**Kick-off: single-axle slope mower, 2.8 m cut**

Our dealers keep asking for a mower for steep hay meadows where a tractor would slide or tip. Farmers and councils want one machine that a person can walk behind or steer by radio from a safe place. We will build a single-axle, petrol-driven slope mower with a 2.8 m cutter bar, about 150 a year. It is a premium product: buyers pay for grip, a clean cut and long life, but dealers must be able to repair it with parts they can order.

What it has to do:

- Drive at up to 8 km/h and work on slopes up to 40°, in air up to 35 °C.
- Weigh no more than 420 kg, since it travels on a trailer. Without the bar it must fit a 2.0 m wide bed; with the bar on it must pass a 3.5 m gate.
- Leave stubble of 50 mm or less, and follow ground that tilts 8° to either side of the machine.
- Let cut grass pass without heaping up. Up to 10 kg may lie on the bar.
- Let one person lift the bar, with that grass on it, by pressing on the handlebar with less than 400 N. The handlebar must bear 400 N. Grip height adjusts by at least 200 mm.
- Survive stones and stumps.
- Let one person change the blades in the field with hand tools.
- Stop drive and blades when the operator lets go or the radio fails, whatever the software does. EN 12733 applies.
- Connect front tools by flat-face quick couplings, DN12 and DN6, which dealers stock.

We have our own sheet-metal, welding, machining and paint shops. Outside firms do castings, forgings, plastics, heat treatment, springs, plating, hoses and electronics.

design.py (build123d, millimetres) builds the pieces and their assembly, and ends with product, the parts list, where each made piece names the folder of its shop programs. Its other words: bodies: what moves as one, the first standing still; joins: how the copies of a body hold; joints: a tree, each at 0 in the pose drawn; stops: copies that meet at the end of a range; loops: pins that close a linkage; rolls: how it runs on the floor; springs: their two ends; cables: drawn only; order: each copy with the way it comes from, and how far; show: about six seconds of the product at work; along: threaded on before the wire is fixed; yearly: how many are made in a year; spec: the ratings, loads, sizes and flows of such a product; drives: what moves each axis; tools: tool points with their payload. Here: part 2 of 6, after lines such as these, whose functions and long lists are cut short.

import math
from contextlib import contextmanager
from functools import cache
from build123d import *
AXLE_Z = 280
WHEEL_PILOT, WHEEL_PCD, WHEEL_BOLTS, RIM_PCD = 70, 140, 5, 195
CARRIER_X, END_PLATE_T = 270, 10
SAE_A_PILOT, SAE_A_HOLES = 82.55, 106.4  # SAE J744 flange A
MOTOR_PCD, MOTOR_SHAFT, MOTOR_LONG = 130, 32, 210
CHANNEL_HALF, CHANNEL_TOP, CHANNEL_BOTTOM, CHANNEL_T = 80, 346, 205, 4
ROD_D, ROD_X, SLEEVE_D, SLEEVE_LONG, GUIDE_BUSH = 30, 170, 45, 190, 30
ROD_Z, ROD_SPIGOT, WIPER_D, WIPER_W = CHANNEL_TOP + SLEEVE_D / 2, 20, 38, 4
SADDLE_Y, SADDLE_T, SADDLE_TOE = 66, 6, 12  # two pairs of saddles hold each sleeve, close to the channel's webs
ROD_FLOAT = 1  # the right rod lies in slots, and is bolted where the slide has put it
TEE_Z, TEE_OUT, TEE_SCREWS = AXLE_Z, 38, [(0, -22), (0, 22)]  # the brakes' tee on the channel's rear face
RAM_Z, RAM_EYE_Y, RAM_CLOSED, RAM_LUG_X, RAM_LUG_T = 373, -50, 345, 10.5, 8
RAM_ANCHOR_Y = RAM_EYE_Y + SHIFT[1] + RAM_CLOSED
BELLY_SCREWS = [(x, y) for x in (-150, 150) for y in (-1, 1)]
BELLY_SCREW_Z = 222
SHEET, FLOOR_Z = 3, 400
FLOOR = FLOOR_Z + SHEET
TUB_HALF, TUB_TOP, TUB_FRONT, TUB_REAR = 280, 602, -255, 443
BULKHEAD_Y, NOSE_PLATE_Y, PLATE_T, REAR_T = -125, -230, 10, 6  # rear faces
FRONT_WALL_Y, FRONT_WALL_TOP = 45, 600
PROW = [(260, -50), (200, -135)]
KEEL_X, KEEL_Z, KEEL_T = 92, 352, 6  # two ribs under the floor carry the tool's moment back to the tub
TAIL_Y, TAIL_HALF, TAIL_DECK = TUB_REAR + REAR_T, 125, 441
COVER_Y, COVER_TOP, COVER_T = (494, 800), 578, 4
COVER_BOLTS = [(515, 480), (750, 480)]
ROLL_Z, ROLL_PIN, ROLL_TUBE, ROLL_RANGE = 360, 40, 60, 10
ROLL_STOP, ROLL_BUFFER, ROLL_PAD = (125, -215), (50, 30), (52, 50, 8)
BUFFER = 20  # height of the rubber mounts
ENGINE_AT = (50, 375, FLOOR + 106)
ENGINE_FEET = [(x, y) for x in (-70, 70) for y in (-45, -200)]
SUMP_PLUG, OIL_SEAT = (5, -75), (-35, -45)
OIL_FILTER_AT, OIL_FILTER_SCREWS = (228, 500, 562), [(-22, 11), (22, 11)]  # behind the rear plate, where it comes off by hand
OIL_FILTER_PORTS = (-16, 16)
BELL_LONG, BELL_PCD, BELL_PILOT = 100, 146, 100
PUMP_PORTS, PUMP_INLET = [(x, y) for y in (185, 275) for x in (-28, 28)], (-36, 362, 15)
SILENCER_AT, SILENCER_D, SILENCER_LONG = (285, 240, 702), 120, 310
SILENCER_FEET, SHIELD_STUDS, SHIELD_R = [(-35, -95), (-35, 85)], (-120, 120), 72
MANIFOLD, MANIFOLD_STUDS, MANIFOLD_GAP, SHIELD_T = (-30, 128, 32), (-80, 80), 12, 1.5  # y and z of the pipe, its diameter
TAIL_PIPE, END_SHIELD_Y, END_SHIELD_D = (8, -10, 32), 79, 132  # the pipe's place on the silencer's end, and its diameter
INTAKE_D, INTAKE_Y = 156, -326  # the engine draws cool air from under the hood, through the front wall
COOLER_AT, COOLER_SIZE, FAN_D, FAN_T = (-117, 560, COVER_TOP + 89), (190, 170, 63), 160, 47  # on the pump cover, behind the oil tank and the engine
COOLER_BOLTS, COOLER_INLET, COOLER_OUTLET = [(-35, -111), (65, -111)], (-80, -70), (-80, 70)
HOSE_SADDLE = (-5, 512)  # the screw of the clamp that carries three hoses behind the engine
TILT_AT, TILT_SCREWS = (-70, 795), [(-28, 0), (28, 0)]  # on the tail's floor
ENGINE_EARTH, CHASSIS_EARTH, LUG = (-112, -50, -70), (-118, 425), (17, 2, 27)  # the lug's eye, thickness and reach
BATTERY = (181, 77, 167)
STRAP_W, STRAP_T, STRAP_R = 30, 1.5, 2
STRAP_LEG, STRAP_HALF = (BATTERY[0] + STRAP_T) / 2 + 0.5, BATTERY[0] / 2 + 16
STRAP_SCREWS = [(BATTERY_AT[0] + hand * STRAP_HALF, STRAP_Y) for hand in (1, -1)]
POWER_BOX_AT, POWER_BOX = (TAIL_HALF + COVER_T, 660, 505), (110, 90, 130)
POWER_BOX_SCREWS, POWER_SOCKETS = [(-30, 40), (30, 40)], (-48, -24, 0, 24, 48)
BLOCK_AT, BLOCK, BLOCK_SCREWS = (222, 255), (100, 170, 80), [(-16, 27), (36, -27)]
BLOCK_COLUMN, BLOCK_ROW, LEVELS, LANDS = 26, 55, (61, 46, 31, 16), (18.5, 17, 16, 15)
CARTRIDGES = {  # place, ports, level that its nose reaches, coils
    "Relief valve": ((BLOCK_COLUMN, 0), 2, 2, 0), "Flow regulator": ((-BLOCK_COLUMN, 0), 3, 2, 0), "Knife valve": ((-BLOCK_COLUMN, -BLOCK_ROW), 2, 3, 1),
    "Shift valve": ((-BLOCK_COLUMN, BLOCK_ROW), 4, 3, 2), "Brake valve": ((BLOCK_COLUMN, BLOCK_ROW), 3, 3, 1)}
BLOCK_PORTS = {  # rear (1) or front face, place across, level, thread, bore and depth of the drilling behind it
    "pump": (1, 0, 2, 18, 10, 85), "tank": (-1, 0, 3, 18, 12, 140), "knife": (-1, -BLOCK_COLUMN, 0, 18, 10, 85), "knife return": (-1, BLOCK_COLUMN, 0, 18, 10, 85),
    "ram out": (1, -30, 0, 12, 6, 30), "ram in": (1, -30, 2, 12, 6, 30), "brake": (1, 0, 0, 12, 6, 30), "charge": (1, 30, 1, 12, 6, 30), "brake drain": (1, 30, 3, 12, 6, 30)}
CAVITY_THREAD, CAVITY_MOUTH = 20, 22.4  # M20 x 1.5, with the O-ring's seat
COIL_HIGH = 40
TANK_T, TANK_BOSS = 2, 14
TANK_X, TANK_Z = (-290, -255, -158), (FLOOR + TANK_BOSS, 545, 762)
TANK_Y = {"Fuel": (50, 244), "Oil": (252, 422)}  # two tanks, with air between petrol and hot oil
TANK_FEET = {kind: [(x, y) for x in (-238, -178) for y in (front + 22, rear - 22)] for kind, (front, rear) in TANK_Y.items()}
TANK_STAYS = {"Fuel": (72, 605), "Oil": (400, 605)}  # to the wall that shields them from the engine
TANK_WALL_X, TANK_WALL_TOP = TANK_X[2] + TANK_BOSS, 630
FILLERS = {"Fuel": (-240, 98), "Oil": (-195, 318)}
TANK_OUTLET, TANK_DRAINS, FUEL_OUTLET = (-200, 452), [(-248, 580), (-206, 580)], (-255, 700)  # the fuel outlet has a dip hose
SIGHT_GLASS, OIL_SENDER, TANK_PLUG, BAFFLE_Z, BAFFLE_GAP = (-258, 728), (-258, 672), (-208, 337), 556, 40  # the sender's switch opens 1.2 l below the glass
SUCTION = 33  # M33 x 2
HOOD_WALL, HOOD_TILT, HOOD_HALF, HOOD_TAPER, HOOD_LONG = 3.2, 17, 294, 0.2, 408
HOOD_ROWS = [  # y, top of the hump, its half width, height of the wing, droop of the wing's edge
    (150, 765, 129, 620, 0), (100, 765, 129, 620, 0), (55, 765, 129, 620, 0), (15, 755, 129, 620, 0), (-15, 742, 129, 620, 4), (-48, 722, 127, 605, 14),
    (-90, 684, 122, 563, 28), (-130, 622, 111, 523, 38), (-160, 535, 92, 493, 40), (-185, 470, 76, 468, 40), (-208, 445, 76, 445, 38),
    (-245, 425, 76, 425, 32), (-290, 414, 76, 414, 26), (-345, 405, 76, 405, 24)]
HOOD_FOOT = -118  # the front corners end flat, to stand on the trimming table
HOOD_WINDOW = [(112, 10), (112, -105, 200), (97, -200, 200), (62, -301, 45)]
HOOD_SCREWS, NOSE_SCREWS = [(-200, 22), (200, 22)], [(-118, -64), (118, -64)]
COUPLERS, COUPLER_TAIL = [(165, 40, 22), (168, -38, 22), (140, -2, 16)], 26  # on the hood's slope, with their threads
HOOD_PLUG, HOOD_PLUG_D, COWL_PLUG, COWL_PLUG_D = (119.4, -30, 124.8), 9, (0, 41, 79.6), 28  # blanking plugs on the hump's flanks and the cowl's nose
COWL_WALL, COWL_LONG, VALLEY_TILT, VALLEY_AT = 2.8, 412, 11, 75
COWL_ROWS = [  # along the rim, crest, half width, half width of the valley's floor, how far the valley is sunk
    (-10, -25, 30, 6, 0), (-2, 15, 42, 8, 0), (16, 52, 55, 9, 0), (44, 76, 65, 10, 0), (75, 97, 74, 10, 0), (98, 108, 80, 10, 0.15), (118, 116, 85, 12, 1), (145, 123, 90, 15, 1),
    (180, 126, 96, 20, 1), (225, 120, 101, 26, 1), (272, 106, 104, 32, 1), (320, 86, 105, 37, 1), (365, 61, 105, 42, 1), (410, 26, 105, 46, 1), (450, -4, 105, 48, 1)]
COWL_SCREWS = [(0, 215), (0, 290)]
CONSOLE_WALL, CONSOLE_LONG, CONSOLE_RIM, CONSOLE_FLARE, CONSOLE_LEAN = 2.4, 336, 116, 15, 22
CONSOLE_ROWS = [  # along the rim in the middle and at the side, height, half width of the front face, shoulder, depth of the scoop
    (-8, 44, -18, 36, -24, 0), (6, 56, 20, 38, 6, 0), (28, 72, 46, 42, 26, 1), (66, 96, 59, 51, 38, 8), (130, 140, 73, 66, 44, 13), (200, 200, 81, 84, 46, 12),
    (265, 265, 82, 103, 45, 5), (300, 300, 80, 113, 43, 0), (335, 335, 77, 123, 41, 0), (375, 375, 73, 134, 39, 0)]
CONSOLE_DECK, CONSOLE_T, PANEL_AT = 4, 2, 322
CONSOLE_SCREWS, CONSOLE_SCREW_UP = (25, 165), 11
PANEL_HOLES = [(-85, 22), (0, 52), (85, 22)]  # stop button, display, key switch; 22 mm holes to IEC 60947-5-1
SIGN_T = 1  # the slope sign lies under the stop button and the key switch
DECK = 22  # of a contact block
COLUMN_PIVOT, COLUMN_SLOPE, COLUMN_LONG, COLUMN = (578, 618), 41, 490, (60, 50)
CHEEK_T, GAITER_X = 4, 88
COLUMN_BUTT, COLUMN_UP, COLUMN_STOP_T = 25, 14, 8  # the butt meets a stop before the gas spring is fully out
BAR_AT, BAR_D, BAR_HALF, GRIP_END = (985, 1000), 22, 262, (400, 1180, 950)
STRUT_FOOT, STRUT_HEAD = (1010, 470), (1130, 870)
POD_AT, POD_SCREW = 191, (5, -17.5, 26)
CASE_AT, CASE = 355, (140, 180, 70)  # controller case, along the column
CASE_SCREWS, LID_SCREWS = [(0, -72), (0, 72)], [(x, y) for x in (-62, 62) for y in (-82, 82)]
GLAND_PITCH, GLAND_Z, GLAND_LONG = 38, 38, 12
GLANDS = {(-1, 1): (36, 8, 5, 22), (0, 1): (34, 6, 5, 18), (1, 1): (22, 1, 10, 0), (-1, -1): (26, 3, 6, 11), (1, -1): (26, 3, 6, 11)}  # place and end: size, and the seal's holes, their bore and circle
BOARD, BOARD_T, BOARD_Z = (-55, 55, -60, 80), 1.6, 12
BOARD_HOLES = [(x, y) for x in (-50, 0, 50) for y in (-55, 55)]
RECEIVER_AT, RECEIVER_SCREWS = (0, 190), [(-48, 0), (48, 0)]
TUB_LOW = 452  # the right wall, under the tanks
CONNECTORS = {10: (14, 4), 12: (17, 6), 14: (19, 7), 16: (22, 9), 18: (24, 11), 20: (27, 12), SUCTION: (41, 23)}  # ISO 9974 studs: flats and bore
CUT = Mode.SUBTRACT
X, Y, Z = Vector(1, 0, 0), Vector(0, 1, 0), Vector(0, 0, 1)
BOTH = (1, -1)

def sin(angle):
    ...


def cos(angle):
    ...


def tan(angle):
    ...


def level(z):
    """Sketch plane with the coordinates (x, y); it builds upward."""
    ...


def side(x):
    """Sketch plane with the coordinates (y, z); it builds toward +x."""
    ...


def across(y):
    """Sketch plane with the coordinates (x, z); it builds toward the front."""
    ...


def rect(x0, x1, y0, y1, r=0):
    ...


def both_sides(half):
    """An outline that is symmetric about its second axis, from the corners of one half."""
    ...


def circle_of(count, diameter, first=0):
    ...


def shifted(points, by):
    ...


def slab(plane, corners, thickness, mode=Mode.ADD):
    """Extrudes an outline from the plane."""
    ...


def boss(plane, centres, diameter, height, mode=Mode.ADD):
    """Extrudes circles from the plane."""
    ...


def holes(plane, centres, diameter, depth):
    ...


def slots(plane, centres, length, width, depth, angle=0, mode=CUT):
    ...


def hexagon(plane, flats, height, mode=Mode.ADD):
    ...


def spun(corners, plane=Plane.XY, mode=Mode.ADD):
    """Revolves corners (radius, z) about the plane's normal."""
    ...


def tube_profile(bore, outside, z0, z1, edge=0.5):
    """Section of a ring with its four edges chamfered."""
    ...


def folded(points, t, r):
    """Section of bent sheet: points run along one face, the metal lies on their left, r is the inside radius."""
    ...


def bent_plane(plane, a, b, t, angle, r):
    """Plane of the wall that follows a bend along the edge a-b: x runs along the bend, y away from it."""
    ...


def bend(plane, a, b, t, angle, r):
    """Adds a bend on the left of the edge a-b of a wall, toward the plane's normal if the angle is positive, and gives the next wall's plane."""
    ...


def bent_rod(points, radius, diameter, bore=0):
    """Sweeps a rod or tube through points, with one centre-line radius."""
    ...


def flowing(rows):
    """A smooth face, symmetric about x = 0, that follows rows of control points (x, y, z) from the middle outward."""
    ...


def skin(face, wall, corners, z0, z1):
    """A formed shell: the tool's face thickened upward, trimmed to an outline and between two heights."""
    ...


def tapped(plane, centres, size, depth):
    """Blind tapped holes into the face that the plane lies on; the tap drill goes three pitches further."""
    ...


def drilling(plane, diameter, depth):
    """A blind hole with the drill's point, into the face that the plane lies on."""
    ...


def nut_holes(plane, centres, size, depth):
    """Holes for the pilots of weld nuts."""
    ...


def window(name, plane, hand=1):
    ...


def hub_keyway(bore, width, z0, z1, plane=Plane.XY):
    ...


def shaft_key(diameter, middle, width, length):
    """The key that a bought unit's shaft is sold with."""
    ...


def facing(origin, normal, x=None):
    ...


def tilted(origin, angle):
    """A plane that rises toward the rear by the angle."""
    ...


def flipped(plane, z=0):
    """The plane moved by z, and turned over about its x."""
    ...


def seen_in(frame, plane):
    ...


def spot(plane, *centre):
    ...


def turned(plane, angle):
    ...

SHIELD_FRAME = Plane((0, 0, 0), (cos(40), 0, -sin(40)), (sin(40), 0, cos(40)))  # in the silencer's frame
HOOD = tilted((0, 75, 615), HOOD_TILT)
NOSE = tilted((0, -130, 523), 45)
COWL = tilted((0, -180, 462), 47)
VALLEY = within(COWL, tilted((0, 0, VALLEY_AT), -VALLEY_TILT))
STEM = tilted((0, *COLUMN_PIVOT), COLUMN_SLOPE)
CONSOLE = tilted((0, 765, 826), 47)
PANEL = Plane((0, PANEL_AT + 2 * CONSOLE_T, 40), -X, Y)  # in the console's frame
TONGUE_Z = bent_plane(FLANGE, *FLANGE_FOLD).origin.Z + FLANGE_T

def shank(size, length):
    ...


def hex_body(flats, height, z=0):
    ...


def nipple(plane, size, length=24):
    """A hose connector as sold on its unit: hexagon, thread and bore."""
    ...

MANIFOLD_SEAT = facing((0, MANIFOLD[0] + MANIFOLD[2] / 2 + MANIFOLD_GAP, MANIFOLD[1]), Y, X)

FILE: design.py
def make_filter_head():
    with BuildPart() as head:
        slab(level(0), rect(-34, 34, TAIL_Y - OIL_FILTER_AT[1], 34, 8), 46)
        chamfer(head.edges().group_by(Axis.Z)[-1], 2)
        boss(level(0), [(0, 0)], 19.05, -12)  # 3/4-16 UNF
        face = across(TAIL_Y - OIL_FILTER_AT[1])
        holes(face, OIL_FILTER_SCREWS, 8, -14)
        for u in OIL_FILTER_PORTS:
            nipple(spot(face, u, 35), 12)
    return head.part


def make_oil_filter():
    with BuildPart() as can:
        spun([(0, 0), (34, 0), (35, -2), (35, -6), (34, -7), (34, -85, 8), (0, -85)])
        holes(level(0), [(0, 0)], 19.05, -14)
        with Locations((0, 0, -78)), PolarLocations(36.5, 14):
            Cylinder(4, 20, mode=CUT)  # flutes for the wrench
    return can.part


def make_jaw_coupling():
    with BuildPart() as coupling:
        spun([(0, 6.1), (26, 6.1), (26, 36), (32.5, 36), (32.5, 50), (30, 50), (30, 66), (32.5, 66), (32.5, 80), (26, 80), (26, 91.9), (0, 91.9)])
        holes(level(0), [(0, 0)], 25.4, 51)
        hub_keyway(25.4, 6.35, 0, 51)
        holes(level(66), [(0, 0)], 20, 30)
        hub_keyway(20, 6, 66, 96)
    return coupling.part


def make_pump_stack():
    """Two variable piston pumps, their charge pump and the gear pump, sold as one stack; y runs along the shaft."""
    with BuildPart() as pump:
        boss(across(BELL_LONG), [(0, 0)], SAE_A_PILOT, 6)
        slab(across(BELL_LONG), [(0, -78, 14), (62, 0, 46), (0, 78, 14), (-62, 0, 46)], -14)
        boss(across(BELL_LONG), [(0, 0)], 82, -45)
        for y in (140, 230):
            slab(across(y), rect(-60, 60, -42, 42, 12), -86)
            for v in (22, 64):
                boss(side(-60), [(y + v, 8)], 36, -42)  # swash control coils
        boss(across(200), [(0, 0)], 78, -130)
        slab(across(325), rect(-42, 42, -42, 42, 18), -75)  # gear pump
        holes(across(BELL_LONG), [(0, -SAE_A_HOLES / 2), (0, SAE_A_HOLES / 2)], 11, -14)
        holes(across(90), [(0, 0)], 25.1, -200)
        for u, v in PUMP_PORTS:
            nipple(facing((u, v, -42), -Z), 18)
        nipple(facing(PUMP_INLET, -X), SUCTION, 40)
        nipple(facing((0, 400, -10), Y), 18)
        nipple(facing((0, 400, 22), Y), 12)  # charge pressure
        nipple(facing((-39, 126, 0), -X), 16)  # case drain
    return pump.part


def make_pump_shaft():
    with BuildPart() as shaft:
        spun([(0, 68), (9, 68), (9.99, 69), (9.99, 92), (12.5, 92), (12.5, 289.9), (0, 289.9)])
        shaft_key(20, 80, 6, 20)
    return shaft.part


def make_silencer():
    r, half, drop = SILENCER_D / 2, SILENCER_LONG / 2, SILENCER_AT[2] - TUB_TOP - SHIELD_T
    u, v, pipe = TAIL_PIPE
    with BuildPart() as silencer:
        spun([(0, -half), (r - 12, -half + 3), (r, -half + 14), (r, half - 14), (r - 12, half - 3), (0, half)], across(0))
        bent_rod([(u, 10 - half, v), (u, -half - 28, v), (u + 48, -half - 28, v)], 22, pipe, pipe - 4)  # the tail pipe blows outward, away from the hood
        inlet = Vector(ENGINE_AT[0] + 118 - SILENCER_AT[0], 0, ENGINE_AT[2] + MANIFOLD[1] - SILENCER_AT[2])
        boss(facing((0, ENGINE_AT[1] + MANIFOLD[0] - SILENCER_AT[1], 0), inlet), [(0, 0)], 34, inlet.length - 62)
        boss(level(-drop), SILENCER_FEET, 22, drop - 35)
        holes(level(-drop), SILENCER_FEET, 8, 20)
        boss(SHIELD_FRAME, [(0, y) for y in SHIELD_STUDS], 16, SHIELD_R)
        holes(SHIELD_FRAME.offset(SHIELD_R), [(0, y) for y in SHIELD_STUDS], 6, -12)
    return silencer.part


def make_oil_cooler():
    """Its fan draws outside air from the right through the screen and the core, and blows it out behind the engine."""
    (w, h, t), half = COOLER_SIZE, FAN_D / 2
    foot, flank = COVER_TOP - COOLER_AT[2], -TAIL_HALF - COVER_T - COOLER_AT[0]
    with BuildPart() as cooler:
        slab(level(0), rect(-w / 2, w / 2, -h / 2, h / 2, 3), -t)
        slots(level(0), [(0, 10 * k) for k in range(-6, 7)], w - 56, 5, -t)
        slab(level(-t), rect(-w / 2, w / 2, -h / 2, h / 2, 3), -4)
        slots(level(-t), [(8 * k, 0) for k in range(-10, 11)], h - 14, 6, -4, 90)
        slab(level(flank), rect(-55, 80, foot, -h / 2), 44)
        slab(level(flank), rect(-55, 80, foot - 34, -h / 2), -4)
        holes(level(flank), COOLER_BOLTS, 9, -4)
        for place in (COOLER_INLET, COOLER_OUTLET):
            nipple(spot(level(0), *place), 18)
        spun(rect(half - 4, half, 0, FAN_T))
        boss(level(3), [(0, 0)], 70, FAN_T - 3)
        for angle in (45, 135):
            slab(turned(level(FAN_T), angle), rect(2 - half, half - 2, -4, 4), -4)
    return cooler.part


def make_tilt_sensor():
    with BuildPart() as sensor:
        slab(level(0), rect(-20, 20, -28, 28, 4), 24)
        slab(level(0), rect(-36, 36, -10, 10, 4), 4)
        holes(level(0), TILT_SCREWS, 6.6, 4)
        boss(across(-28), [(0, 13)], 14, 12)  # socket
    return sensor.part


def make_earth_lug():
    eye, t, reach = LUG
    with BuildPart() as lug:
        boss(level(0), [(0, 0)], eye, t)
        slab(level(0), rect(0, 14, -4, 4), t)
        boss(side(13), [(0, 5)], 10, reach - 13)
        holes(level(0), [(0, 0)], 8.4, t)
    return lug.part


def make_battery():
    w, d, h = BATTERY
    with BuildPart() as battery:
        slab(level(0), rect(-w / 2, w / 2, -d / 2, d / 2, 4), h)
        chamfer(battery.edges().group_by(Axis.Z)[-1], 2)
        for hand in BOTH:
            slab(level(h - 14), rect(hand * (w / 2 - 24), hand * w / 2, 10, d / 2), 14, CUT)
            slab(level(h - 14), rect(hand * (w / 2 - 18), hand * (w / 2 - 6), 18, 30), 11)  # terminal
    return battery.part


def make_power_box():
    deep, wide, high = POWER_BOX
    with BuildPart() as box:
        slab(level(0), rect(-wide / 2, wide / 2, -high / 2 + 32, high / 2, 6), 12)
        slab(level(12), rect(-wide / 2, wide / 2, -high / 2, high / 2, 6), deep - 12)
        chamfer(box.edges().group_by(Axis.Z)[-1], 3)
        holes(level(0), POWER_BOX_SCREWS, 6, 12)
        boss(side(-wide / 2), [(v, 28) for v in POWER_SOCKETS], 20, -14)  # sockets
    return box.part


def make_cartridge(name):
    """Screw-in valve; a sealing collar in each land of the cavity parts its ports."""
    _, ports, _, coils = CARTRIDGES[name]
    steps = [BLOCK[2] - z + 6 for z in LEVELS[:ports - 1]]
    with BuildPart() as valve:
        shank(CAVITY_THREAD, 12)
        spun([(0, 0), (CAVITY_MOUTH / 2 - 0.05, 0), (CAVITY_THREAD / 2, -1.9), (0, -1.9)])  # O-ring
        boss(level(0), [(0, 0)], 12, -steps[-1] - 5)
        for depth, d in zip(steps, LANDS[1:]):
            boss(level(-depth - 1.5), [(0, 0)], d, -2.5)
        hexagon(level(0), 24, 8)
        boss(level(8), [(0, 0)], 16, 8 + coils * COIL_HIGH if coils else 14)
        for k in range(coils):
            boss(level(8 + k * COIL_HIGH), [(0, 0)], 36, COIL_HIGH - 1)
            slab(level(18 + k * COIL_HIGH), rect(-9, 9, 10, 34, 2), 20)  # socket
    return valve.part


def make_filler_cap():
    with BuildPart() as cap:
        spun([(24, -14), (29, -14), (29, 6, 3), (0, 6), (0, 0), (24, 0)])
        with Locations((0, 0, -5)), PolarLocations(30.5, 16):
            Cylinder(2.5, 18, mode=CUT)
    return cap.part


def make_return_filter():
    with BuildPart() as head:
        spun([(24, -14), (33, -14), (33, 26), (28, 34), (0, 34), (0, -150), (18, -150), (18, 0), (24, 0)])
        hexagon(level(34), 24, 10)
        nipple(facing((0, -28, 14), -Y), 18, 30)
        nipple(facing((28, 0, 14), X), 12, 26)
        boss(facing((0, 28, 14), Y), [(0, 0)], 24, 26)  # clogging gauge
    return head.part


def make_drain_plug():
    with BuildPart() as plug:
        shank(18, 10)
        hex_body(CONNECTORS[18][0], 8)
    return plug.part


def make_sight_glass():
    with BuildPart() as glass:
        add(make_drain_plug())
        holes(level(8), [(0, 0)], 15, -2)
    return glass.part


def make_oil_sender():
    with BuildPart() as sender:
        add(make_drain_plug())
        boss(level(-10), [(0, 0)], 12, -50)
        boss(level(8), [(0, 0)], 15, 16)  # socket
    return sender.part


def make_ram_barrel():
    front = RAM_CLOSED - 32
    with BuildPart() as barrel:
        spun([(0, 26), (19, 26), (21, 28), (21, front - 2), (19, front), (10.05, front), (10.05, front - 53), (16, front - 53), (16, 34), (0, 34)])
        slab(side(-10), [(-13, 27), (-16, -16, 13), (16, -16, 13), (13, 27)], 20)
        holes(side(-10), [(0, 0)], 16.2, 20)
        for z in (62, 110):  # the far port is piped back along the barrel
            nipple(facing((18, 0, z), X), 12, 22)
        boss(facing((-18, 0, 62), -X), [(0, 0)], 14, 18)  # position sensor's socket
    return barrel.part


def make_ram_rod():
    with BuildPart() as rod:
        spun([(0, 34), (15.95, 34), (15.95, 60), (10, 60), (10, RAM_CLOSED - 18), (0, RAM_CLOSED - 18)])
        slab(side(-10), [(-13, RAM_CLOSED - 20), (13, RAM_CLOSED - 20), (16, RAM_CLOSED + 16, 13), (-16, RAM_CLOSED + 16, 13)], 20)
        holes(side(-10), [(0, RAM_CLOSED)], 16.2, 20)
    return rod.part


def make_strut_tube():
    with BuildPart() as tube:
        spun([(0, 14), (12.5, 14), (14, 15.5), (14, 286), (12, 288), (5.05, 288), (5.05, 266), (12.5, 266), (12.5, 60), (0, 60)])
        slab(side(-5), rect(-9, 9, -9, 15, 5), 10)
        holes(side(-5), [(0, 0)], 8.1, 10)
    return tube.part


def make_strut_rod():
    """With its release head; the eye is at the origin."""
    with BuildPart() as rod:
        boss(level(-38), [(0, 0)], 10, -235)
        boss(level(-273), [(0, 0)], 24.9, 6)  # piston
        slab(side(-10), rect(-11, 11, -40, 9, 5), 20)
        slab(side(-4), rect(0, 70, -28, -24), 8)  # release lever
        holes(side(-10), [(0, 0)], 8.1, 20)
    return rod.part


def gland_holes(k, way):
    """Each lead has a hole of its own in the gland's seal."""
    _, count, _, circle = GLANDS[k, way]
    return shifted(circle_of(count, circle), (GLAND_PITCH * k, GLAND_Z))


def make_case():
    w, l, h = CASE
    with BuildPart() as case:
        slab(level(0), rect(-w / 2, w / 2, -l / 2, l / 2, 8), h)
        slab(level(3), rect(3 - w / 2, w / 2 - 3, 3 - l / 2, l / 2 - 3, 5), h, CUT)
        boss(level(3), LID_SCREWS, 12, h - 3)
        boss(level(3), BOARD_HOLES, 8, BOARD_Z - 3)
        holes(level(h), LID_SCREWS, 4, -14)
        holes(level(BOARD_Z), BOARD_HOLES, 3, -8)
        holes(level(0), CASE_SCREWS, 6.6, 3)
        for (k, way), (size, _, lead, _) in GLANDS.items():
            boss(across(way * l / 2), [(GLAND_PITCH * k, GLAND_Z)], size, -GLAND_LONG * way)
            holes(across(way * (l / 2 + GLAND_LONG)), gland_holes(k, way), lead, (GLAND_LONG + 3) * way)
        hexagon(spot(across(-l / 2), 0, GLAND_Z), 17, 7)  # breather plug
    return case.part


def make_case_lid():
    w, l, _ = CASE
    with BuildPart() as lid:
        slab(level(0), rect(-w / 2, w / 2, -l / 2, l / 2, 8), 8)
        chamfer(lid.edges().group_by(Axis.Z)[-1], 2)
        slab(level(0), rect(16 - w / 2, w / 2 - 16, 4 - l / 2, l / 2 - 4, 5), 5, CUT)
        holes(level(0), LID_SCREWS, 4.5, 8)
    return lid.part


def make_receiver():
    with BuildPart() as receiver:
        slab(level(0), rect(-38, 38, -30, 30, 5), 26)
        slab(level(0), rect(-55, 55, -9, 9, 4), 3)
        holes(level(0), RECEIVER_SCREWS, 4.5, 3)
        boss(across(30), [(0, 14)], 14, -12)
    return receiver.part


def make_stop_button():
    with BuildPart() as button:
        spun([(0, -13), (11, -13), (11, 0), (14.75, 0), (14.75, 11), (9, 11), (9, 20), (20, 20, 1.5), (20, 39, 9), (0, 39)])
    return button.part


def make_key_switch():
    with BuildPart() as switch:
        spun([(0, -13), (11, -13), (11, 0), (14.75, 0), (14.75, 11, 1), (9, 11), (9, 20), (0, 20)])
        slab(side(-1.2), rect(-11, 11, 19, 44, 5), 2.4)
    return switch.part


def make_contact_block(decks=1):
    """Fixing nut and contacts of a 22 mm panel switch, two to a deck."""
    with BuildPart() as block:
        boss(level(-CONSOLE_T), [(0, 0)], 29, -12)
        for k in range(decks):
            slab(level(-14 - DECK * k), rect(-19, 19, -14, 14, 2 + k), -DECK)
        holes(level(0), [(0, 0)], 22, -13.5)
    return block.part


def make_display_nut():
    with BuildPart() as nut:
        spun(tube_profile(52, 62, -CONSOLE_T - 8, -CONSOLE_T))
    return nut.part


def make_display():
    with BuildPart() as display:
        spun([(0, -45), (26, -45), (26, 0), (30, 0), (30, 6, 2), (25, 6), (25, 4), (0, 4)])
    return display.part


def make_hub_cap():
    bore = WHEEL_PILOT / 2 - 4
    with BuildPart() as cap:
        spun([(bore - 2.5, -14), (bore - 1, -14), (bore + 0.02, -12), (bore + 0.02, 0), (bore + 3.5, 0), (bore + 3.5, 4, 2.5), (0, 6), (0, 3), (bore - 2.5, 1)])
    return cap.part


def make_gaiter():
    with BuildPart() as gaiter:
        folds = [(36 - 1.3 * k - 5 * (k % 2), 8 + 12 * k) for k in range(11)]
        cuff = BAR_D / 2 - 0.6  # stretched onto the bar
        spun([(cuff, 0), (30, 0), *folds, (15, 140), (cuff, 140), (cuff, 134), *((r - 2.5, z) for r, z in folds[::-1]), (cuff, 4)])
    return gaiter.part


def make_grip():
    bore = BAR_D / 2 - 0.4  # stretched onto the bar
    with BuildPart() as grip:
        spun([(bore, -120), (21, -120), (21, -115), (15.5, -113), (17, -55, 200), (15.5, -8), (18, -6), (18, 4, 3), (0, 4), (0, 0), (bore, 0)])
    return grip.part


def make_switch_pod():
    with BuildPart() as pod:
        slab(level(0), rect(-26, 26, -24, 28, 14), 52)
        chamfer(pod.edges().filter_by(Plane.XY), 3)
        boss(side(-26), [(4, 16), (4, 38)], 14, -5)  # buttons, on both sides
        boss(side(26), [(4, 16), (4, 38)], 14, 5)
        spun([(0, 52), (19, 52), (19, 53), (22, 53), (22, 66, 2), (0, 66)])  # sprung thumb ring: speed on the right, steering on the left
        slab(side(-10), rect(26, 42, 34, 52, 3), 20)  # the lever's fork
        slab(side(-6.1), rect(28, 43, 33, 53), 12.2, CUT)
        holes(side(-10), [(35, 44)], 5.1, 20)
        holes(level(0), [(0, 0)], BAR_D, 66)
        slab(level(0), rect(-0.75, 0.75, -25, 0), 52, CUT)  # clamping slit
        seat = side(POD_SCREW[0])
        holes(seat, [POD_SCREW[1:]], 9, 30)
        holes(seat, [POD_SCREW[1:]], 5.5, -POD_SCREW[0])
        holes(seat, [POD_SCREW[1:]], 5, -19)
    return pod.part


def make_safety_lever():
    with BuildPart() as lever:
        slab(side(-6), [(-5, -5, 4), (5, -5, 4), (12, 22), (62, 112, 2), (56, 115, 2), (3, 24)], 12)
        boss(side(-10), [(0, 0)], 5, 20)
    return lever.part


# ---------------------------------------------------------------- chassis

def make_tub():
    t, edge, top = SHEET, TUB_HALF - 2 * SHEET, TUB_TOP - 2 * SHEET
    floor, foot = level(FLOOR_Z), FLOOR + t
    with BuildPart() as tub:
        slab(floor, both_sides([(edge, TUB_REAR), (edge, -50), *PROW, (112, TUB_FRONT, 12)]), t)
        bend(floor, (edge, TUB_REAR), (edge, -50), t, 90, t)
        bend(floor, (-edge, -50), (-edge, TUB_REAR), t, 90, t)
        prow = [(-50, foot), (-50, 548, 8), (8, 584, 20)]
        slab(side(TUB_HALF - t), [*prow, (85, top), (350, top), (TUB_REAR, top - 10), (TUB_REAR, foot)], t)
        slab(side(-TUB_HALF), [*prow, (FRONT_WALL_Y, 584), (FRONT_WALL_Y, TUB_LOW, 6), (TUB_REAR, TUB_LOW), (TUB_REAR, foot)], t)
        bend(side(TUB_HALF - t), (85, top), (350, top), t, -90, t)
        slab(level(TUB_TOP - t), [(edge, 85), (edge, 350), (228, 350, 6), (228, 85, 6)], t)
        holes(level(TUB_TOP - t), shifted(SILENCER_FEET, SILENCER_AT), 9, t)
        holes(floor, shifted(ENGINE_FEET, ENGINE_AT), 11, t)
        holes(floor, [*sum(TANK_FEET.values(), []), *shifted(BLOCK_SCREWS, BLOCK_AT)], 9, t)
        holes(floor, shifted([SUMP_PLUG], ENGINE_AT), 36, t)
        holes(floor, [TANK_PLUG], 42, t)
        nut_holes(floor, STRAP_SCREWS, 6, t)
        nut_holes(floor, [CHASSIS_EARTH], 8, t)  # the coat is masked round it
        window("Floor", floor)
    return tub.part


def keel(front, rear):
    with BuildPart() as rib:
        slab(level(0), rect(front, rear, KEEL_Z, FLOOR_Z), KEEL_T)
    return rib.part


def make_keel():
    return keel(BULKHEAD_Y, TUB_REAR)


def make_nose_keel():
    return keel(NOSE_PLATE_Y, BULKHEAD_Y - PLATE_T)


def make_prow_plate():
    long = math.dist(*PROW)
    with BuildPart() as plate:
        slab(level(0), [(0, FLOOR), (long, FLOOR), (long, 478, 8), (0, 548, 6)], SHEET)
    return plate.part


def rod_seats(diameter, depth, slotted):
    holes(level(0), [(-ROD_X, ROD_Z), (ROD_X, ROD_Z)], diameter, depth)
    if slotted:
        slots(level(0), [(-ROD_X, ROD_Z)], diameter + 2 * ROD_FLOAT, diameter, depth)


def make_bulkhead(slotted=True):
    with BuildPart() as plate:
        slab(level(0), both_sides([(195, FLOOR_Z), (195, 345, 15), (70, 345, 30), (35, 316, 20)]), PLATE_T)
        holes(level(0), [(0, ROLL_Z)], ROLL_TUBE + 0.3, PLATE_T)
        rod_seats(ROD_SPIGOT, PLATE_T, slotted)
    return plate.part


def roll_pad(hand):
    """The pad's underside: where the buffer's top lies at the end of the roll."""
    top = Plane((hand * ROLL_STOP[0], ROLL_STOP[1], TONGUE_Z + ROLL_BUFFER[1] - ROLL_Z))
    return Plane(Pos(0, 0, ROLL_Z) * Rot(0, -hand * ROLL_RANGE, 0) * top.location)


def make_nose_plate():
    width, _, t = ROLL_PAD
    seat = lambda u: tuple(roll_pad(1).from_local_coords((u, 0, t)))[::2]
    with BuildPart() as plate:
        slab(level(0), both_sides([(124, FLOOR_Z), seat(width / 2), seat(-width / 2 - 10), (46, 350, 10), (28, 320, 12)]), PLATE_T)
        holes(level(0), [(0, ROLL_Z)], ROLL_TUBE + 0.3, PLATE_T)
    return plate.part


def make_roll_pad():
    width, long, t = ROLL_PAD
    with BuildPart() as pad:
        slab(level(0), rect(-width / 2, width / 2, -long / 2, long / 2, 6), t)
    return pad.part


ROLL_SEAT, ROLL_TUBE_LONG = ROLL_PIN + 4, BULKHEAD_Y - TUB_FRONT


def make_roll_tube(stock=0):
    """Stock is what the boring after welding takes off a side of the bushes' seat."""
    with BuildPart() as tube:
        spun(tube_profile(ROLL_SEAT, ROLL_TUBE, 0, ROLL_TUBE_LONG, 1))
        if stock:
            seat, near, far = ROLL_SEAT / 2, 1, ROLL_TUBE_LONG - 1
            spun([(seat, near), (seat, far), (seat - stock, far - stock), (seat - stock, near + stock)])
    return tube.part


def make_rear_plate(slotted=True):
    inner = TAIL_HALF - 2 * SHEET
    with BuildPart() as plate:
        slab(level(0), [(TUB_HALF, TUB_TOP - 16, 5), (142, TUB_TOP - 16, 12), (inner, 530, 5), (inner, FLOOR, 3), (-inner, FLOOR, 3), (-inner, 530, 5), (-160, 530, 20), (-TUB_HALF, 475, 5),
                        (-TUB_HALF, FLOOR_Z - 4, 5), (-195, 345, 15), (195, 345, 15), (TUB_HALF, FLOOR_Z - 4, 5)], REAR_T)
        holes(level(0), [(0, RAM_Z)], 45, REAR_T)
        rod_seats(ROD_D, REAR_T, slotted)
        holes(level(0), [TANK_OUTLET], 62, REAR_T)
        holes(level(0), shifted(OIL_FILTER_SCREWS, OIL_FILTER_AT[::2]), 9, REAR_T)
        window("Rear", level(0))
    return plate.part


def make_front_wall():
    t, half, top = SHEET, TUB_HALF - SHEET, FRONT_WALL_TOP - 2 * SHEET
    wall = across(FRONT_WALL_Y)
    with BuildPart() as plate:
        slab(wall, both_sides([(half - 5, FLOOR), (half, FLOOR + 5), (half, 582), (235, top)]), t)
        bend(wall, (-235, top), (235, top), t, 90, t)
        slab(level(FRONT_WALL_TOP - t), [(235, FRONT_WALL_Y - 2 * t), (-235, FRONT_WALL_Y - 2 * t), (-235, 6, 6), (235, 6, 6)], t)
        holes(wall, [ENGINE_AT[::2]], INTAKE_D, t)
        window("Wall", wall)
        window("Battery", wall)
        nut_holes(level(FRONT_WALL_TOP - t), HOOD_SCREWS, 6, t)
    return plate.part


def make_tank_wall():
    """Holds the tanks at mid-height, and keeps the right cylinder's hot air off them; the sketch is (y, z)."""
    with BuildPart() as wall:
        slab(level(0), [(FRONT_WALL_Y, FLOOR), (TUB_REAR, FLOOR), (TUB_REAR, 530), (420, TANK_WALL_TOP, 10), (64, TANK_WALL_TOP, 6), (FRONT_WALL_Y, 590)], SHEET)
        holes(level(0), list(TANK_STAYS.values()), 9, SHEET)
    return wall.part


def make_tail():
    t, edge, foot = SHEET, TAIL_HALF - 2 * SHEET, FLOOR + SHEET
    floor = level(FLOOR_Z)
    with BuildPart() as tail:
        slab(floor, rect(-edge, edge, TAIL_Y, 890), t)
        bend(floor, (edge, 890), (edge, TAIL_Y), t, 90, t)
        bend(floor, (-edge, TAIL_Y), (-edge, 890), t, 90, t)
        for x in (-TAIL_HALF, TAIL_HALF - t):
            slab(side(x), [(TAIL_Y, foot), (890, foot), (1040, TAIL_DECK - 10, 3), (1040, TAIL_DECK), (812, TAIL_DECK, 6), (790, 496, 8), (TAIL_Y, 496)], t)
            nut_holes(side(x), COVER_BOLTS, 8, t)
        window("Tail", floor)
        nut_holes(floor, shifted(TILT_SCREWS, TILT_AT), 6, t)
    return tail.part


def make_tail_plate():
    t, deck = 4, level(TAIL_DECK)
    with BuildPart() as plate:
        slab(deck, both_sides([(150, 1060), (150, 860, 20), (130, 825, 6)]), t)
        lip = bend(deck, (-150, 1060), (150, 1060), t, 17, t)
        slab(lip, [(0, 0), (300, 0), (275, 150, 20), (25, 150, 20)], t)
        slots(lip, [(x, 78) for x in (65, 122, 178, 235)], 85, 26, t, 90)
        slots(deck, [(x, 950) for x in (-80, 80)], 130, 36, t, 90)
    return plate.part


def make_strut_lug():
    with BuildPart() as lug:
        slab(level(0), [(-38, TAIL_DECK + 4 - STRUT_FOOT[1]), (30, TAIL_DECK + 4 - STRUT_FOOT[1]), (14, 16, 10), (-14, 16, 10)], CHEEK_T)
        holes(level(0), [(0, 0)], 8.5, CHEEK_T)
    return lug.part


def make_ram_lug():
    base = CHANNEL_TOP - RAM_Z
    with BuildPart() as lug:
        slab(level(0), [(-24, base), (24, base), (19, 19, 17), (-19, 19, 17)], RAM_LUG_T)
        holes(level(0), [(0, 0)], 16.5, RAM_LUG_T)
    return lug.part


def make_anchor_lug():
    """Butts on the rear plate above and below the cylinder; the sketch is (y, z) from the eye."""
    top, front = FLOOR_Z - RAM_Z, TAIL_Y - RAM_ANCHOR_Y
    with BuildPart() as lug:
        slab(level(0), [(38, top), (front, top), (front, 22), (front + 3, 19, 3), (front + 3, -19, 3), (front, -22), (front, -28), (18, -20, 18)], RAM_LUG_T)
        holes(level(0), [(0, 0)], 16.5, RAM_LUG_T)
    return lug.part

def make_nose_bracket():
    t, slope = 4, NOSE.offset(-BUFFER - 4)
    foot = (FLOOR - slope.origin.Z) / sin(45)
    with BuildPart() as bracket:
        slab(slope, [(125, foot), (190, -50, 15), (190, 64, 8), (53, 64), (53, 56, 3), (45, 56, 3), (45, 64), (-45, 64), (-140, -50, 15), (-125, foot)], t)
        leg = bend(slope, (-45, 64), (45, 64), t, -135, t)
        slab(leg, rect(0, 90, 0, leg.origin.Z - FLOOR), t)
        nut_holes(slope, NOSE_SCREWS, 6, t)
        for u, v, size in COUPLERS:
            holes(slope, [(u, v)], size + 0.5, t)
        holes(slope, [(0, -45)], 110, t)
    return bracket.part


def make_cowl_bracket():
    slope = VALLEY.offset(-BUFFER - SHEET)
    with BuildPart() as bracket:
        slab(slope, [(20, 308), (-20, 308), (-20, 195, 6), (20, 195, 6)], SHEET)
        leg = bend(slope, (-20, 308), (20, 308), SHEET, VALLEY_TILT - 137, SHEET)
        slab(leg, rect(0, 40, 0, leg.origin.Z - FRONT_WALL_TOP), SHEET)
        nut_holes(slope, COWL_SCREWS, 6, SHEET)
    return bracket.part


def make_pump_cover():
    half, t = TAIL_HALF, COVER_T
    with BuildPart() as cover:
        slab(across(COVER_Y[1]), folded([(-half, 462), (-half, COVER_TOP - t), (half, COVER_TOP - t), (half, 462)], t, t), COVER_Y[1] - COVER_Y[0])
        holes(side(-half - t), COVER_BOLTS, 9, 2 * (half + t))
        holes(side(half), shifted(POWER_BOX_SCREWS, POWER_BOX_AT[1:]), 6.6, t)
        nut_holes(side(-half - t), shifted(COOLER_BOLTS, COOLER_AT[1:]), 8, t)
        nut_holes(level(COVER_TOP - t), [HOSE_SADDLE], 6, t)
        window("Suction", side(-half - t))
        window("Harness", level(COVER_TOP - t))
        slots(level(COVER_TOP - t), [(x, 735) for x in (10, 40, 70)], 80, 12, t, 90)
    return cover.part


def make_column_lug():
    base = COVER_TOP - COLUMN_PIVOT[1]
    with BuildPart() as lug:
        slab(level(0), [(-55, base), (45, base), (22, 22, 16), (-22, 22, 16)], 6)
        holes(level(0), [(0, 0)], 16.5, 6)
    return lug.part


def make_column_stop():
    with BuildPart() as stop:
        slab(level(0), rect(-20, 20, 0, 20, 2), COLUMN_STOP_T)
    return stop.part


STRAP_PATH = [(hand * x, 0, z + STRAP_T / 2) for hand in BOTH for x, z in [(STRAP_HALF + 8, 0), (STRAP_LEG, 0), (STRAP_LEG, BATTERY[2])][::hand]]


def make_battery_strap():
    with BuildPart() as strap:
        with BuildLine() as path:
            FilletPolyline(*STRAP_PATH, radius=STRAP_R + STRAP_T / 2)
        with BuildSketch(side(STRAP_PATH[0][0])):
            with Locations((0, STRAP_T / 2)):
                Rectangle(STRAP_W, STRAP_T)
        sweep(path=path.line)
        holes(level(0), [(hand * STRAP_HALF, 0) for hand in BOTH], 6.6, STRAP_T)
    return strap.part


def make_battery_stop():
    with BuildPart() as stop:
        slab(level(0), both_sides([(40, 0), (40, 16, 5)]), SHEET)
    return stop.part


def make_bell_housing():
    bore, seat = BELL_PILOT / 2, SAE_A_PILOT / 2 + 0.02
    with BuildPart() as bell:
        spun([(bore + 1, 0), (81.5, 0), (82.5, 1), (82.5, 11), (81.5, 12), (65, 12), (65, BELL_LONG - 1), (64, BELL_LONG), (seat + 1, BELL_LONG), (seat, BELL_LONG - 1),
              (seat, BELL_LONG - 28), (bore, BELL_LONG - 38), (bore, 1)])
        holes(level(0), circle_of(4, BELL_PCD, 45), 9, 12)
        tapped(level(BELL_LONG), [(0, -SAE_A_HOLES / 2), (0, SAE_A_HOLES / 2)], 10, 20)
    return bell.part


def block_face(name):
    """The mouth of a port, looking outward."""
    way, u, k, *_ = BLOCK_PORTS[name]
    return facing((u, way * BLOCK[1] / 2, LEVELS[k]), way * Y)


def block_crossing(v, k, end, way=1):
    return facing((way * BLOCK[0] / 2, v, LEVELS[k]), way * X), BLOCK[0] / 2 - way * end


BLOCK_CROSSINGS = [  # plugged drillings: mouth and depth
    block_crossing(0, 2, -BLOCK_COLUMN),  # pump to relief valve and flow regulator
    (facing((-BLOCK_COLUMN, BLOCK[1] / 2, LEVELS[1]), Y), BLOCK[1] / 2),  # regulated flow to the shift valve
    block_crossing(BLOCK_ROW, 0, 0),  # brake valve to the brakes' port
    block_crossing(BLOCK_ROW, 3, 0, -1),  # shift valve to tank
    block_crossing(-BLOCK_ROW, 3, -BLOCK_COLUMN),  # knife valve to tank
    (facing((BLOCK_COLUMN, -BLOCK_ROW, BLOCK[2]), Z), BLOCK[2] - LEVELS[3])]  # knife return and relief valve to tank


def cavity(name):
    """Diameter and floor of each step."""
    _, ports, nose, _ = CARTRIDGES[name]
    return list(zip(LANDS, [*(z - 6 for z in LEVELS[:ports - 1]), LEVELS[nose] - 5]))


def make_valve_block():
    w, l, h = BLOCK
    with BuildPart() as block:
        slab(level(0), rect(-w / 2, w / 2, -l / 2, l / 2, 3), h)
        for name, (seat, *_) in CARTRIDGES.items():
            steps, wall = cavity(name), [(CAVITY_MOUTH / 2, h), (CAVITY_THREAD / 2, h - (CAVITY_MOUTH - CAVITY_THREAD) / 2 / tan(30)), (CAVITY_THREAD / 2, h - 13), (LANDS[0] / 2, h - 13)]
            for (d, floor), (land, _) in zip(steps, steps[1:]):  # a 30 degree lead-in before each bored land
                wall += [(d / 2, floor), (land / 2, floor - (d - land) / 2 / tan(30))]
            d, floor = steps[-1]
            spun([(0, h), *wall, (d / 2, floor), (0, floor)], spot(level(0), *seat), CUT)
        for name, (*_, size, bore, depth) in BLOCK_PORTS.items():
            holes(block_face(name), [(0, 0)], size, -12)  # pitch 1.5
            drilling(block_face(name), size - 1.5, 15)
            drilling(block_face(name), bore, depth)
        for mouth, depth in BLOCK_CROSSINGS:
            holes(mouth, [(0, 0)], 10, -10)  # M10 x 1
            drilling(mouth, 9, depth)
        tapped(flipped(level(0)), [(u, -v) for u, v in BLOCK_SCREWS], 8, 16)
    return block.part


def make_heat_shield():
    corner = SHIELD_R / cos(20)
    with BuildPart() as shield:
        slab(across(SILENCER_LONG / 2 + 5), folded([(corner * sin(a), corner * cos(a)) for a in (-60, -20, 20, 60, 100)], SHIELD_T, 3), SILENCER_LONG + 5)
        holes(SHIELD_FRAME, [(0, y) for y in SHIELD_STUDS], 6.6, 80)
        for lean in (-40, 0):  # louvre slots
            slots(Plane((0, 0, 0), (cos(lean), 0, -sin(lean)), (sin(lean), 0, cos(lean))), [(0, 36 * k - 126) for k in range(8)], 34, 12, 80)
    return shield.part


def make_end_shield():
    """Lies under the silencer's feet, over the oil hoses, and turns up between the silencer's front end and the hood."""
    (x, y, z), (u, v, pipe), t = SILENCER_AT, TAIL_PIPE, SHIELD_T
    inner, outer, front = x - 57, x + 25, END_SHIELD_Y + t + 3
    foot, face = level(TUB_TOP), across(END_SHIELD_Y + t)
    with BuildPart() as shield:
        slab(foot, [(inner, front), (outer, front), (TUB_HALF, front + 60, 20), (TUB_HALF, y + SILENCER_LONG / 2, 8), (inner, y + SILENCER_LONG / 2, 8)], t)
        holes(foot, shifted(SILENCER_FEET, SILENCER_AT), 9, t)
        bend(foot, (outer, front), (inner, front), t, 90, 3)
        slab(face, rect(inner, outer, TUB_TOP + t + 3, z), t)
        boss(face, [(x, z)], END_SHIELD_D, t)
        slots(face, [(x + u + 50, z + v)], 100 + pipe + 6, pipe + 6, t)
    return shield.part


def make_manifold_shield():
    """Wraps the manifold's rear, and keeps its heat off the hoses and leads"""
    t, half, wall = SHIELD_T, MANIFOLD[2] / 2 + MANIFOLD_GAP - 3, flipped(MANIFOLD_SEAT, SHIELD_T)
    right, left, short = -150, 165, 110
    with BuildPart() as shield:
        slab(wall, [(right, -half), (left, -half), (left, half - 6, 4), (short + 6, half - 6), (short, half), (right, half)], t)
        holes(wall, [(x, 0) for x in MANIFOLD_STUDS], 6.6, t)
        for a, b in [((left, -half), (right, -half)), ((right, half), (short, half))]:
            slab(bend(wall, a, b, t, 90, 3), [(0, 0), (math.dist(a, b), 0), (math.dist(a, b), 42, 6), (0, 42, 6)], t)
    return shield.part


# ---------------------------------------------------------------- tanks

def tank_long(kind):
    front, rear = TANK_Y[kind]
    return rear - front - 2 * TANK_T


def tank_outer(kind):
    (out, low, inner), (bottom, crease, top), (x, y) = TANK_X, TANK_Z, FILLERS[kind]
    with BuildPart() as shell:
        slab(across(tank_long(kind)), folded([(inner, top), (out, top), (out, crease), (low, bottom + TANK_T + 0.5)], TANK_T, 4), tank_long(kind))
        holes(level(top - TANK_T), [(x, y - TANK_Y[kind][0] - TANK_T)], 40.2, TANK_T)
    return shell.part


def tank_inner(kind):
    (_, low, inner), (bottom, _, top) = TANK_X, TANK_Z
    with BuildPart() as shell:
        slab(across(tank_long(kind)), folded([(low, bottom), (inner, bottom), (inner, top - TANK_T)], TANK_T, 4), tank_long(kind))
        if kind == "Oil":
            holes(level(bottom), [(TANK_PLUG[0], TANK_PLUG[1] - TANK_Y[kind][0] - TANK_T)], 24.2, TANK_T)
    return shell.part


def make_fuel_tank_outer():
    return tank_outer("Fuel")


def make_oil_tank_outer():
    return tank_outer("Oil")


def make_fuel_tank_inner():
    return tank_inner("Fuel")


def make_oil_tank_inner():
    return tank_inner("Oil")


def tank_end(sockets=(), outlets=()):
    (out, low, inner), (bottom, crease, top) = TANK_X, TANK_Z
    with BuildPart() as plate:
        slab(level(0), [(inner + 1, top + 1, 3), (out - 1, top + 1, 7), (out - 1, crease), (low - 1, bottom - 1, 3), (inner + 1, bottom - 1, 7)], TANK_T)
        for places, d in [(sockets, 24.2), (outlets, 40.2)]:
            if places:
                holes(level(0), places, d, TANK_T)
    return plate.part


def make_tank_front():
    return tank_end([FUEL_OUTLET])


def make_tank_end():
    return tank_end()


def make_tank_rear():
    return tank_end([*TANK_DRAINS, SIGHT_GLASS, OIL_SENDER], [TANK_OUTLET])


def make_tank_baffle():
    """A shelf that leads the returning oil to the tank's front before it can sink to the outlet."""
    (out, _, inner), (front, rear) = TANK_X, TANK_Y["Oil"]
    right, left, start, end = out + TANK_T + 0.2, inner - TANK_T, front + TANK_T + BAFFLE_GAP, rear - TANK_T
    with BuildPart() as baffle:
        slab(level(0), [(right, start), (left, start), (left, end - 8), (left - 8, end), (right + 8, end), (right, end - 8)], TANK_T)
    return baffle.part


def make_tank_foot():
    with BuildPart() as foot:
        spun([(0, 0), (12, 0), (12.5, 0.5), (12.5, TANK_BOSS - 0.5), (12, TANK_BOSS), (0, TANK_BOSS)])
        holes(level(0), [(0, 0)], 8, TANK_BOSS)
    return foot.part


def make_tank_socket():
    with BuildPart() as socket:
        spun([(9, -3), (11.5, -3), (12, -2.5), (12, 0), (15, 0), (15, 11.5), (14.5, 12), (9, 12)])  # M18 x 1.5
    return socket.part


def make_suction_socket():
    with BuildPart() as socket:
        spun([(SUCTION / 2, -3), (19.5, -3), (20, -2.5), (20, 0), (22.5, 0), (22.5, TANK_BOSS - 0.5), (22, TANK_BOSS), (SUCTION / 2, TANK_BOSS)])  # M33 x 2
    return socket.part


def make_filler_neck():
    with BuildPart() as neck:
        spun([(18.5, -3), (20, -3), (20, 0), (25, 0), (25, 9), (24, 10), (24, 29), (23, 30), (19, 30), (18.5, 29.5)])  # M48 x 2
    return neck.part


# ---------------------------------------------------------------- covers

@cache
def hood_face():
    rows = []
    for y, top, half, wing, droop in HOOD_ROWS:
        rise = top - wing
        middle = [(0, top), (half - 50, top), (half - 24, top), (half - 13, top - 0.08 * rise), (half - 4, wing + 0.22 * rise), (half + 3, wing + 0.02 * rise), (half + 24, wing)]
        row = [HOOD.to_local_coords(Vector(x, y, z)) for x, z in middle]
        for inward, z in [(108, wing), (80, wing), (52, wing - droop * 0.2), (30, wing - droop * 0.8), (24, wing - droop + 5), (12, wing - droop + 4), (6, wing - droop - 5), (0, wing - droop - 24), (-8, wing - droop - 48)]:
            p = HOOD.to_local_coords(Vector(0, y, z))
            row.append(Vector(HOOD_HALF + HOOD_TAPER * p.Y - inward, p.Y, p.Z))
        rows.append([tuple(p) for p in row])
    return flowing(rows)


def hood_outline():
    front = HOOD_HALF - HOOD_TAPER * HOOD_LONG
    return [(front, -HOOD_LONG, 30), (HOOD_HALF, 0), (HOOD_WINDOW[0][0], 0), *both_sides(HOOD_WINDOW)[1:-1], (-HOOD_WINDOW[0][0], 0), (-138, 0), (-138, -31, 11),
            (HOOD_TAPER * 48 - HOOD_HALF + 40, -31, 20), (HOOD_TAPER * 48 - HOOD_HALF, -48), (-front, -HOOD_LONG, 30)]


HOOD_VENTS = [(-222, -122), (-190, -112)]
HOOD_PLUGS = [facing((hand * HOOD_PLUG[0], *HOOD_PLUG[1:]), (hand * cos(10), 0, sin(10))) for hand in BOTH]


def make_hood():
    with BuildPart() as hood:
        skin(hood_face(), HOOD_WALL, hood_outline(), HOOD_FOOT, 200)
        slots(level(-250), HOOD_VENTS, 70, 16, 450, 90)
        holes(seen_in(HOOD, level(610)), HOOD_SCREWS, 7, 20)
        holes(seen_in(HOOD, NOSE.offset(-8)), NOSE_SCREWS, 7, 20)
        for u, v, size in COUPLERS:
            holes(seen_in(HOOD, NOSE.offset(-8)), [(u, v)], size + 10, 30)  # the hood lifts off over the sockets
        for seat in HOOD_PLUGS:
            holes(seat.offset(3), [(0, 0)], HOOD_PLUG_D, -10)
    return hood.part


@cache
def cowl_face():
    rows = []
    for y, crest, half, floor, sunk in COWL_ROWS:
        low = min(crest + 3 - sunk * (crest + 3 - VALLEY_AT + y * tan(VALLEY_TILT)), crest + 3)
        profile = [(0, low), (0.12, low), (0.3, crest + 1 - 0.1 * (crest - low)), (0.42, crest + 1), (0.78, crest - 1), (0.93, crest - 3), (0.97, 0.7 * crest - 9),
                   (1.02, min(0.2 * crest - 14, crest - 22)), (1.06, min(-30, crest - 36))]
        rows.append([(0, y, low), (0.55 * floor, y, low), *((floor + share * (half - floor), y, z) for share, z in profile)])
    return flowing(rows)


COWL_SLOTS = [(0, 172, 26, 12), (0, 248, 40, 14), (0, 322, 52, 16)]
COWL_VENT, COWL_VENT_ROWS = (14, 6), range(106, 370, 22)
COWL_VENTS = [(hand * round(a[2] + (b[2] - a[2]) * (y - a[0]) / (b[0] - a[0]) - 20), y) for hand in BOTH for y in COWL_VENT_ROWS for a, b in zip(COWL_ROWS, COWL_ROWS[1:]) if a[0] <= y < b[0]]
COWL_NOSE = tilted(COWL_PLUG, 38)


def make_cowl():
    with BuildPart() as cowl:
        skin(cowl_face(), COWL_WALL, rect(-130, 130, -30, COWL_LONG), 0, 200)
        for u, v, length, width in COWL_SLOTS:
            slots(level(-10), [(u, v)], length, width, 200)
        slots(level(-10), COWL_VENTS, *COWL_VENT, 200, 90)
        holes(seen_in(COWL, VALLEY.offset(-5)), COWL_SCREWS, 7, 15)
        holes(COWL_NOSE.offset(3), [(0, 0)], COWL_PLUG_D, -10)
    return cowl.part


def console_side(y, z):
    """x of the console cover's flat flank."""
    return CONSOLE_RIM + y * tan(CONSOLE_FLARE) - z * tan(CONSOLE_LEAN) / cos(CONSOLE_FLARE)


def console_fold(hand):
    """The edge of the console deck along which a flank is bent up."""
    inset = (2 * CONSOLE_T + (CONSOLE_DECK + 2 * CONSOLE_T) * sin(CONSOLE_LEAN)) / cos(CONSOLE_LEAN) / cos(CONSOLE_FLARE)
    ends = [(hand * (console_side(y, 0) - inset), y) for y in (PANEL_AT - 22, PANEL_AT - 205)][::hand]
    return level(CONSOLE_DECK), *ends, CONSOLE_T, 90 + CONSOLE_LEAN, CONSOLE_T


@cache
def console_face():
    rows = []
    for y, y_side, top, front, shoulder, scoop in CONSOLE_ROWS:
        edge = console_side(y_side, shoulder)
        between = lambda share, z: (front + share * (edge - front), y + share * (y_side - y), z)
        flank = [(console_side(y_side, z), y_side, z) for z in (shoulder, shoulder - 6, min(shoulder - 14, 16), min(shoulder - 22, 0), min(shoulder - 34, -25))]
        rows.append([(0, y, top + 2), (front - 18, y, top + 1), (front - 4, y, top), (front + 2, y, top), between(0.14, top - 5 - scoop), between(0.5, (top + shoulder) / 2 - scoop),
                     between(0.8, shoulder + 0.25 * (top - shoulder)), *flank])
    return flowing(rows)


def make_console_cover():
    with BuildPart() as cover:
        skin(console_face(), CONSOLE_WALL, rect(-230, 230, -20, CONSOLE_LONG), 0, 200)
        for hand in BOTH:
            holes(bent_plane(*console_fold(hand)).offset(2), [(u, CONSOLE_SCREW_UP) for u in CONSOLE_SCREWS], 4.5, -8)
    return cover.part


# ---------------------------------------------------------------- column

def make_column():
    w, h = COLUMN
    with BuildPart() as column:
        slab(across(-COLUMN_BUTT), rect(-w / 2, w / 2, -h / 2, h / 2, 6), -COLUMN_LONG - COLUMN_BUTT)
        slab(across(-COLUMN_BUTT), rect(3 - w / 2, w / 2 - 3, 3 - h / 2, h / 2 - 3, 3), -COLUMN_LONG - COLUMN_BUTT, CUT)
        holes(side(-w / 2), [(0, 0)], 25, w)
        nut_holes(level(-h / 2), [(u, CASE_AT + v) for u, v in CASE_SCREWS], 6, 3)
    return column.part


def make_column_boss():
    with BuildPart() as tube:
        spun(tube_profile(16.2, 24.9, -COLUMN[0] / 2 - 3, COLUMN[0] / 2 + 3))
    return tube.part


def make_column_cheek():
    stem = lambda u, v: tuple(STEM.from_local_coords((0, u, v)))[1:]
    deck = lambda u: tuple(CONSOLE.from_local_coords((0, u, CONSOLE_DECK)))[1:]
    (y, z), (by, bz) = STRUT_HEAD, BAR_AT
    with BuildPart() as cheek:
        slab(level(0), [(*stem(345, -12), 6), (*stem(462, -12), 6), (y - 24, z - 12, 12), (y + 12, z - 24, 12), (y + 24, z + 12, 12), (by + 24, bz + 6, 10), deck(300), deck(85)], CHEEK_T)
        holes(level(0), [STRUT_HEAD], 8.5, CHEEK_T)
        slots(level(0), [(by + 40, bz)], 80 + BAR_D, BAR_D, CHEEK_T)
    return cheek.part


HANDLEBAR = [(-GRIP_END[0], *GRIP_END[1:]), (-BAR_HALF, *BAR_AT), (BAR_HALF, *BAR_AT), GRIP_END]
HANDLEBAR_R, HANDLEBAR_WALL = 60, 3


def make_handlebar():
    with BuildPart() as bar:
        bent_rod(HANDLEBAR, HANDLEBAR_R, BAR_D, BAR_D - 2 * HANDLEBAR_WALL)
    return bar.part


def make_console_deck():
    t, deck = CONSOLE_T, level(CONSOLE_DECK)
    _, rear, front, *_ = console_fold(1)
    with BuildPart() as plate:
        slab(deck, both_sides([(150, PANEL_AT), (rear[0] - 12, PANEL_AT - 8), rear, front, (front[0] - 12, front[1] - 12), (45, 60, 10)]), t)
        for hand in BOTH:
            flank = bend(*console_fold(hand))
            long = math.dist(rear, front)
            slab(flank, [(0, 0), (long, 0), (long, 19, 4), (0, 19, 4)], t)
            nut_holes(flank, [(u, CONSOLE_SCREW_UP) for u in CONSOLE_SCREWS], 4, t)
            window("Console", deck, hand)
        panel = bend(deck, (-150, PANEL_AT), (150, PANEL_AT), t, 90, t)
        slab(panel, [(0, 0), (300, 0), (300, 30, 5), (258, 65, 20), (42, 65, 20), (0, 30, 5)], t)
        for u, size in PANEL_HOLES:
            holes(PANEL, [(u, 0)], size + 0.3, -t)
        nut_holes(deck, shifted(RECEIVER_SCREWS, RECEIVER_AT), 4, t)
    return plate.part


def make_slope_sign():
    """Hangs below the display, and tells the operator to turn the machine across the slope before lifting the bar."""
    with BuildPart() as sign:
        slab(level(0), both_sides([(105, -78, 5), (105, 19, 8), (65, 19, 8), (65, -34, 4)]), SIGN_T)
        holes(level(0), [(u, 0) for u, _ in PANEL_HOLES[::2]], 22.3, SIGN_T)
    return sign.part


def make_controller_board():
    with BuildPart() as board:
        slab(level(0), rect(*BOARD), BOARD_T)
        holes(level(0), BOARD_HOLES, 3.2, BOARD_T)
    return board.part


# ---------------------------------------------------------------- axle and drums

def make_axle_channel():
    half, long = CHANNEL_HALF, CARRIER_X - END_PLATE_T
    with BuildPart() as channel:
        slab(side(-long), folded([(half, CHANNEL_BOTTOM), (half, CHANNEL_TOP), (-half, CHANNEL_TOP), (-half, CHANNEL_BOTTOM)], CHANNEL_T, CHANNEL_T), 2 * long)
        nut_holes(across(half), [(x, BELLY_SCREW_Z) for x, y in BELLY_SCREWS if y > 0], 8, 2 * half)
        nut_holes(across(half), shifted(TEE_SCREWS, (0, TEE_Z)), 6, CHANNEL_T)
        for hand in BOTH:
            window("Axle", across(half), hand)
    return channel.part


def make_axle_end_plate():
    with BuildPart() as plate:
        slab(level(0), rect(CHANNEL_BOTTOM - AXLE_Z - 5, CHANNEL_TOP - AXLE_Z + 14, -CHANNEL_HALF - 5, CHANNEL_HALF + 5, 12), END_PLATE_T)
        holes(level(0), [(0, 0)], SAE_A_PILOT + 0.05, END_PLATE_T)
        holes(level(0), circle_of(4, MOTOR_PCD, 45), 13.5, END_PLATE_T)
    return plate.part


def make_saddle():
    """Stands on the channel at one side of the sleeve; the sketch is (x, z) from the sleeve's axis."""
    r = SLEEVE_D / 2
    with BuildPart() as saddle:
        slab(level(0), [(SADDLE_TOE, -r), (r + 18, -r), (r + 8, 0, 3), (SADDLE_TOE, 0)], SADDLE_T)
        holes(level(0), [(0, 0)], SLEEVE_D + 0.2, SADDLE_T)
    return saddle.part


BUSH_SEAT, BUSH_FLOOR = ROD_D + 4, SLEEVE_LONG / 2 - WIPER_W - 1 - GUIDE_BUSH
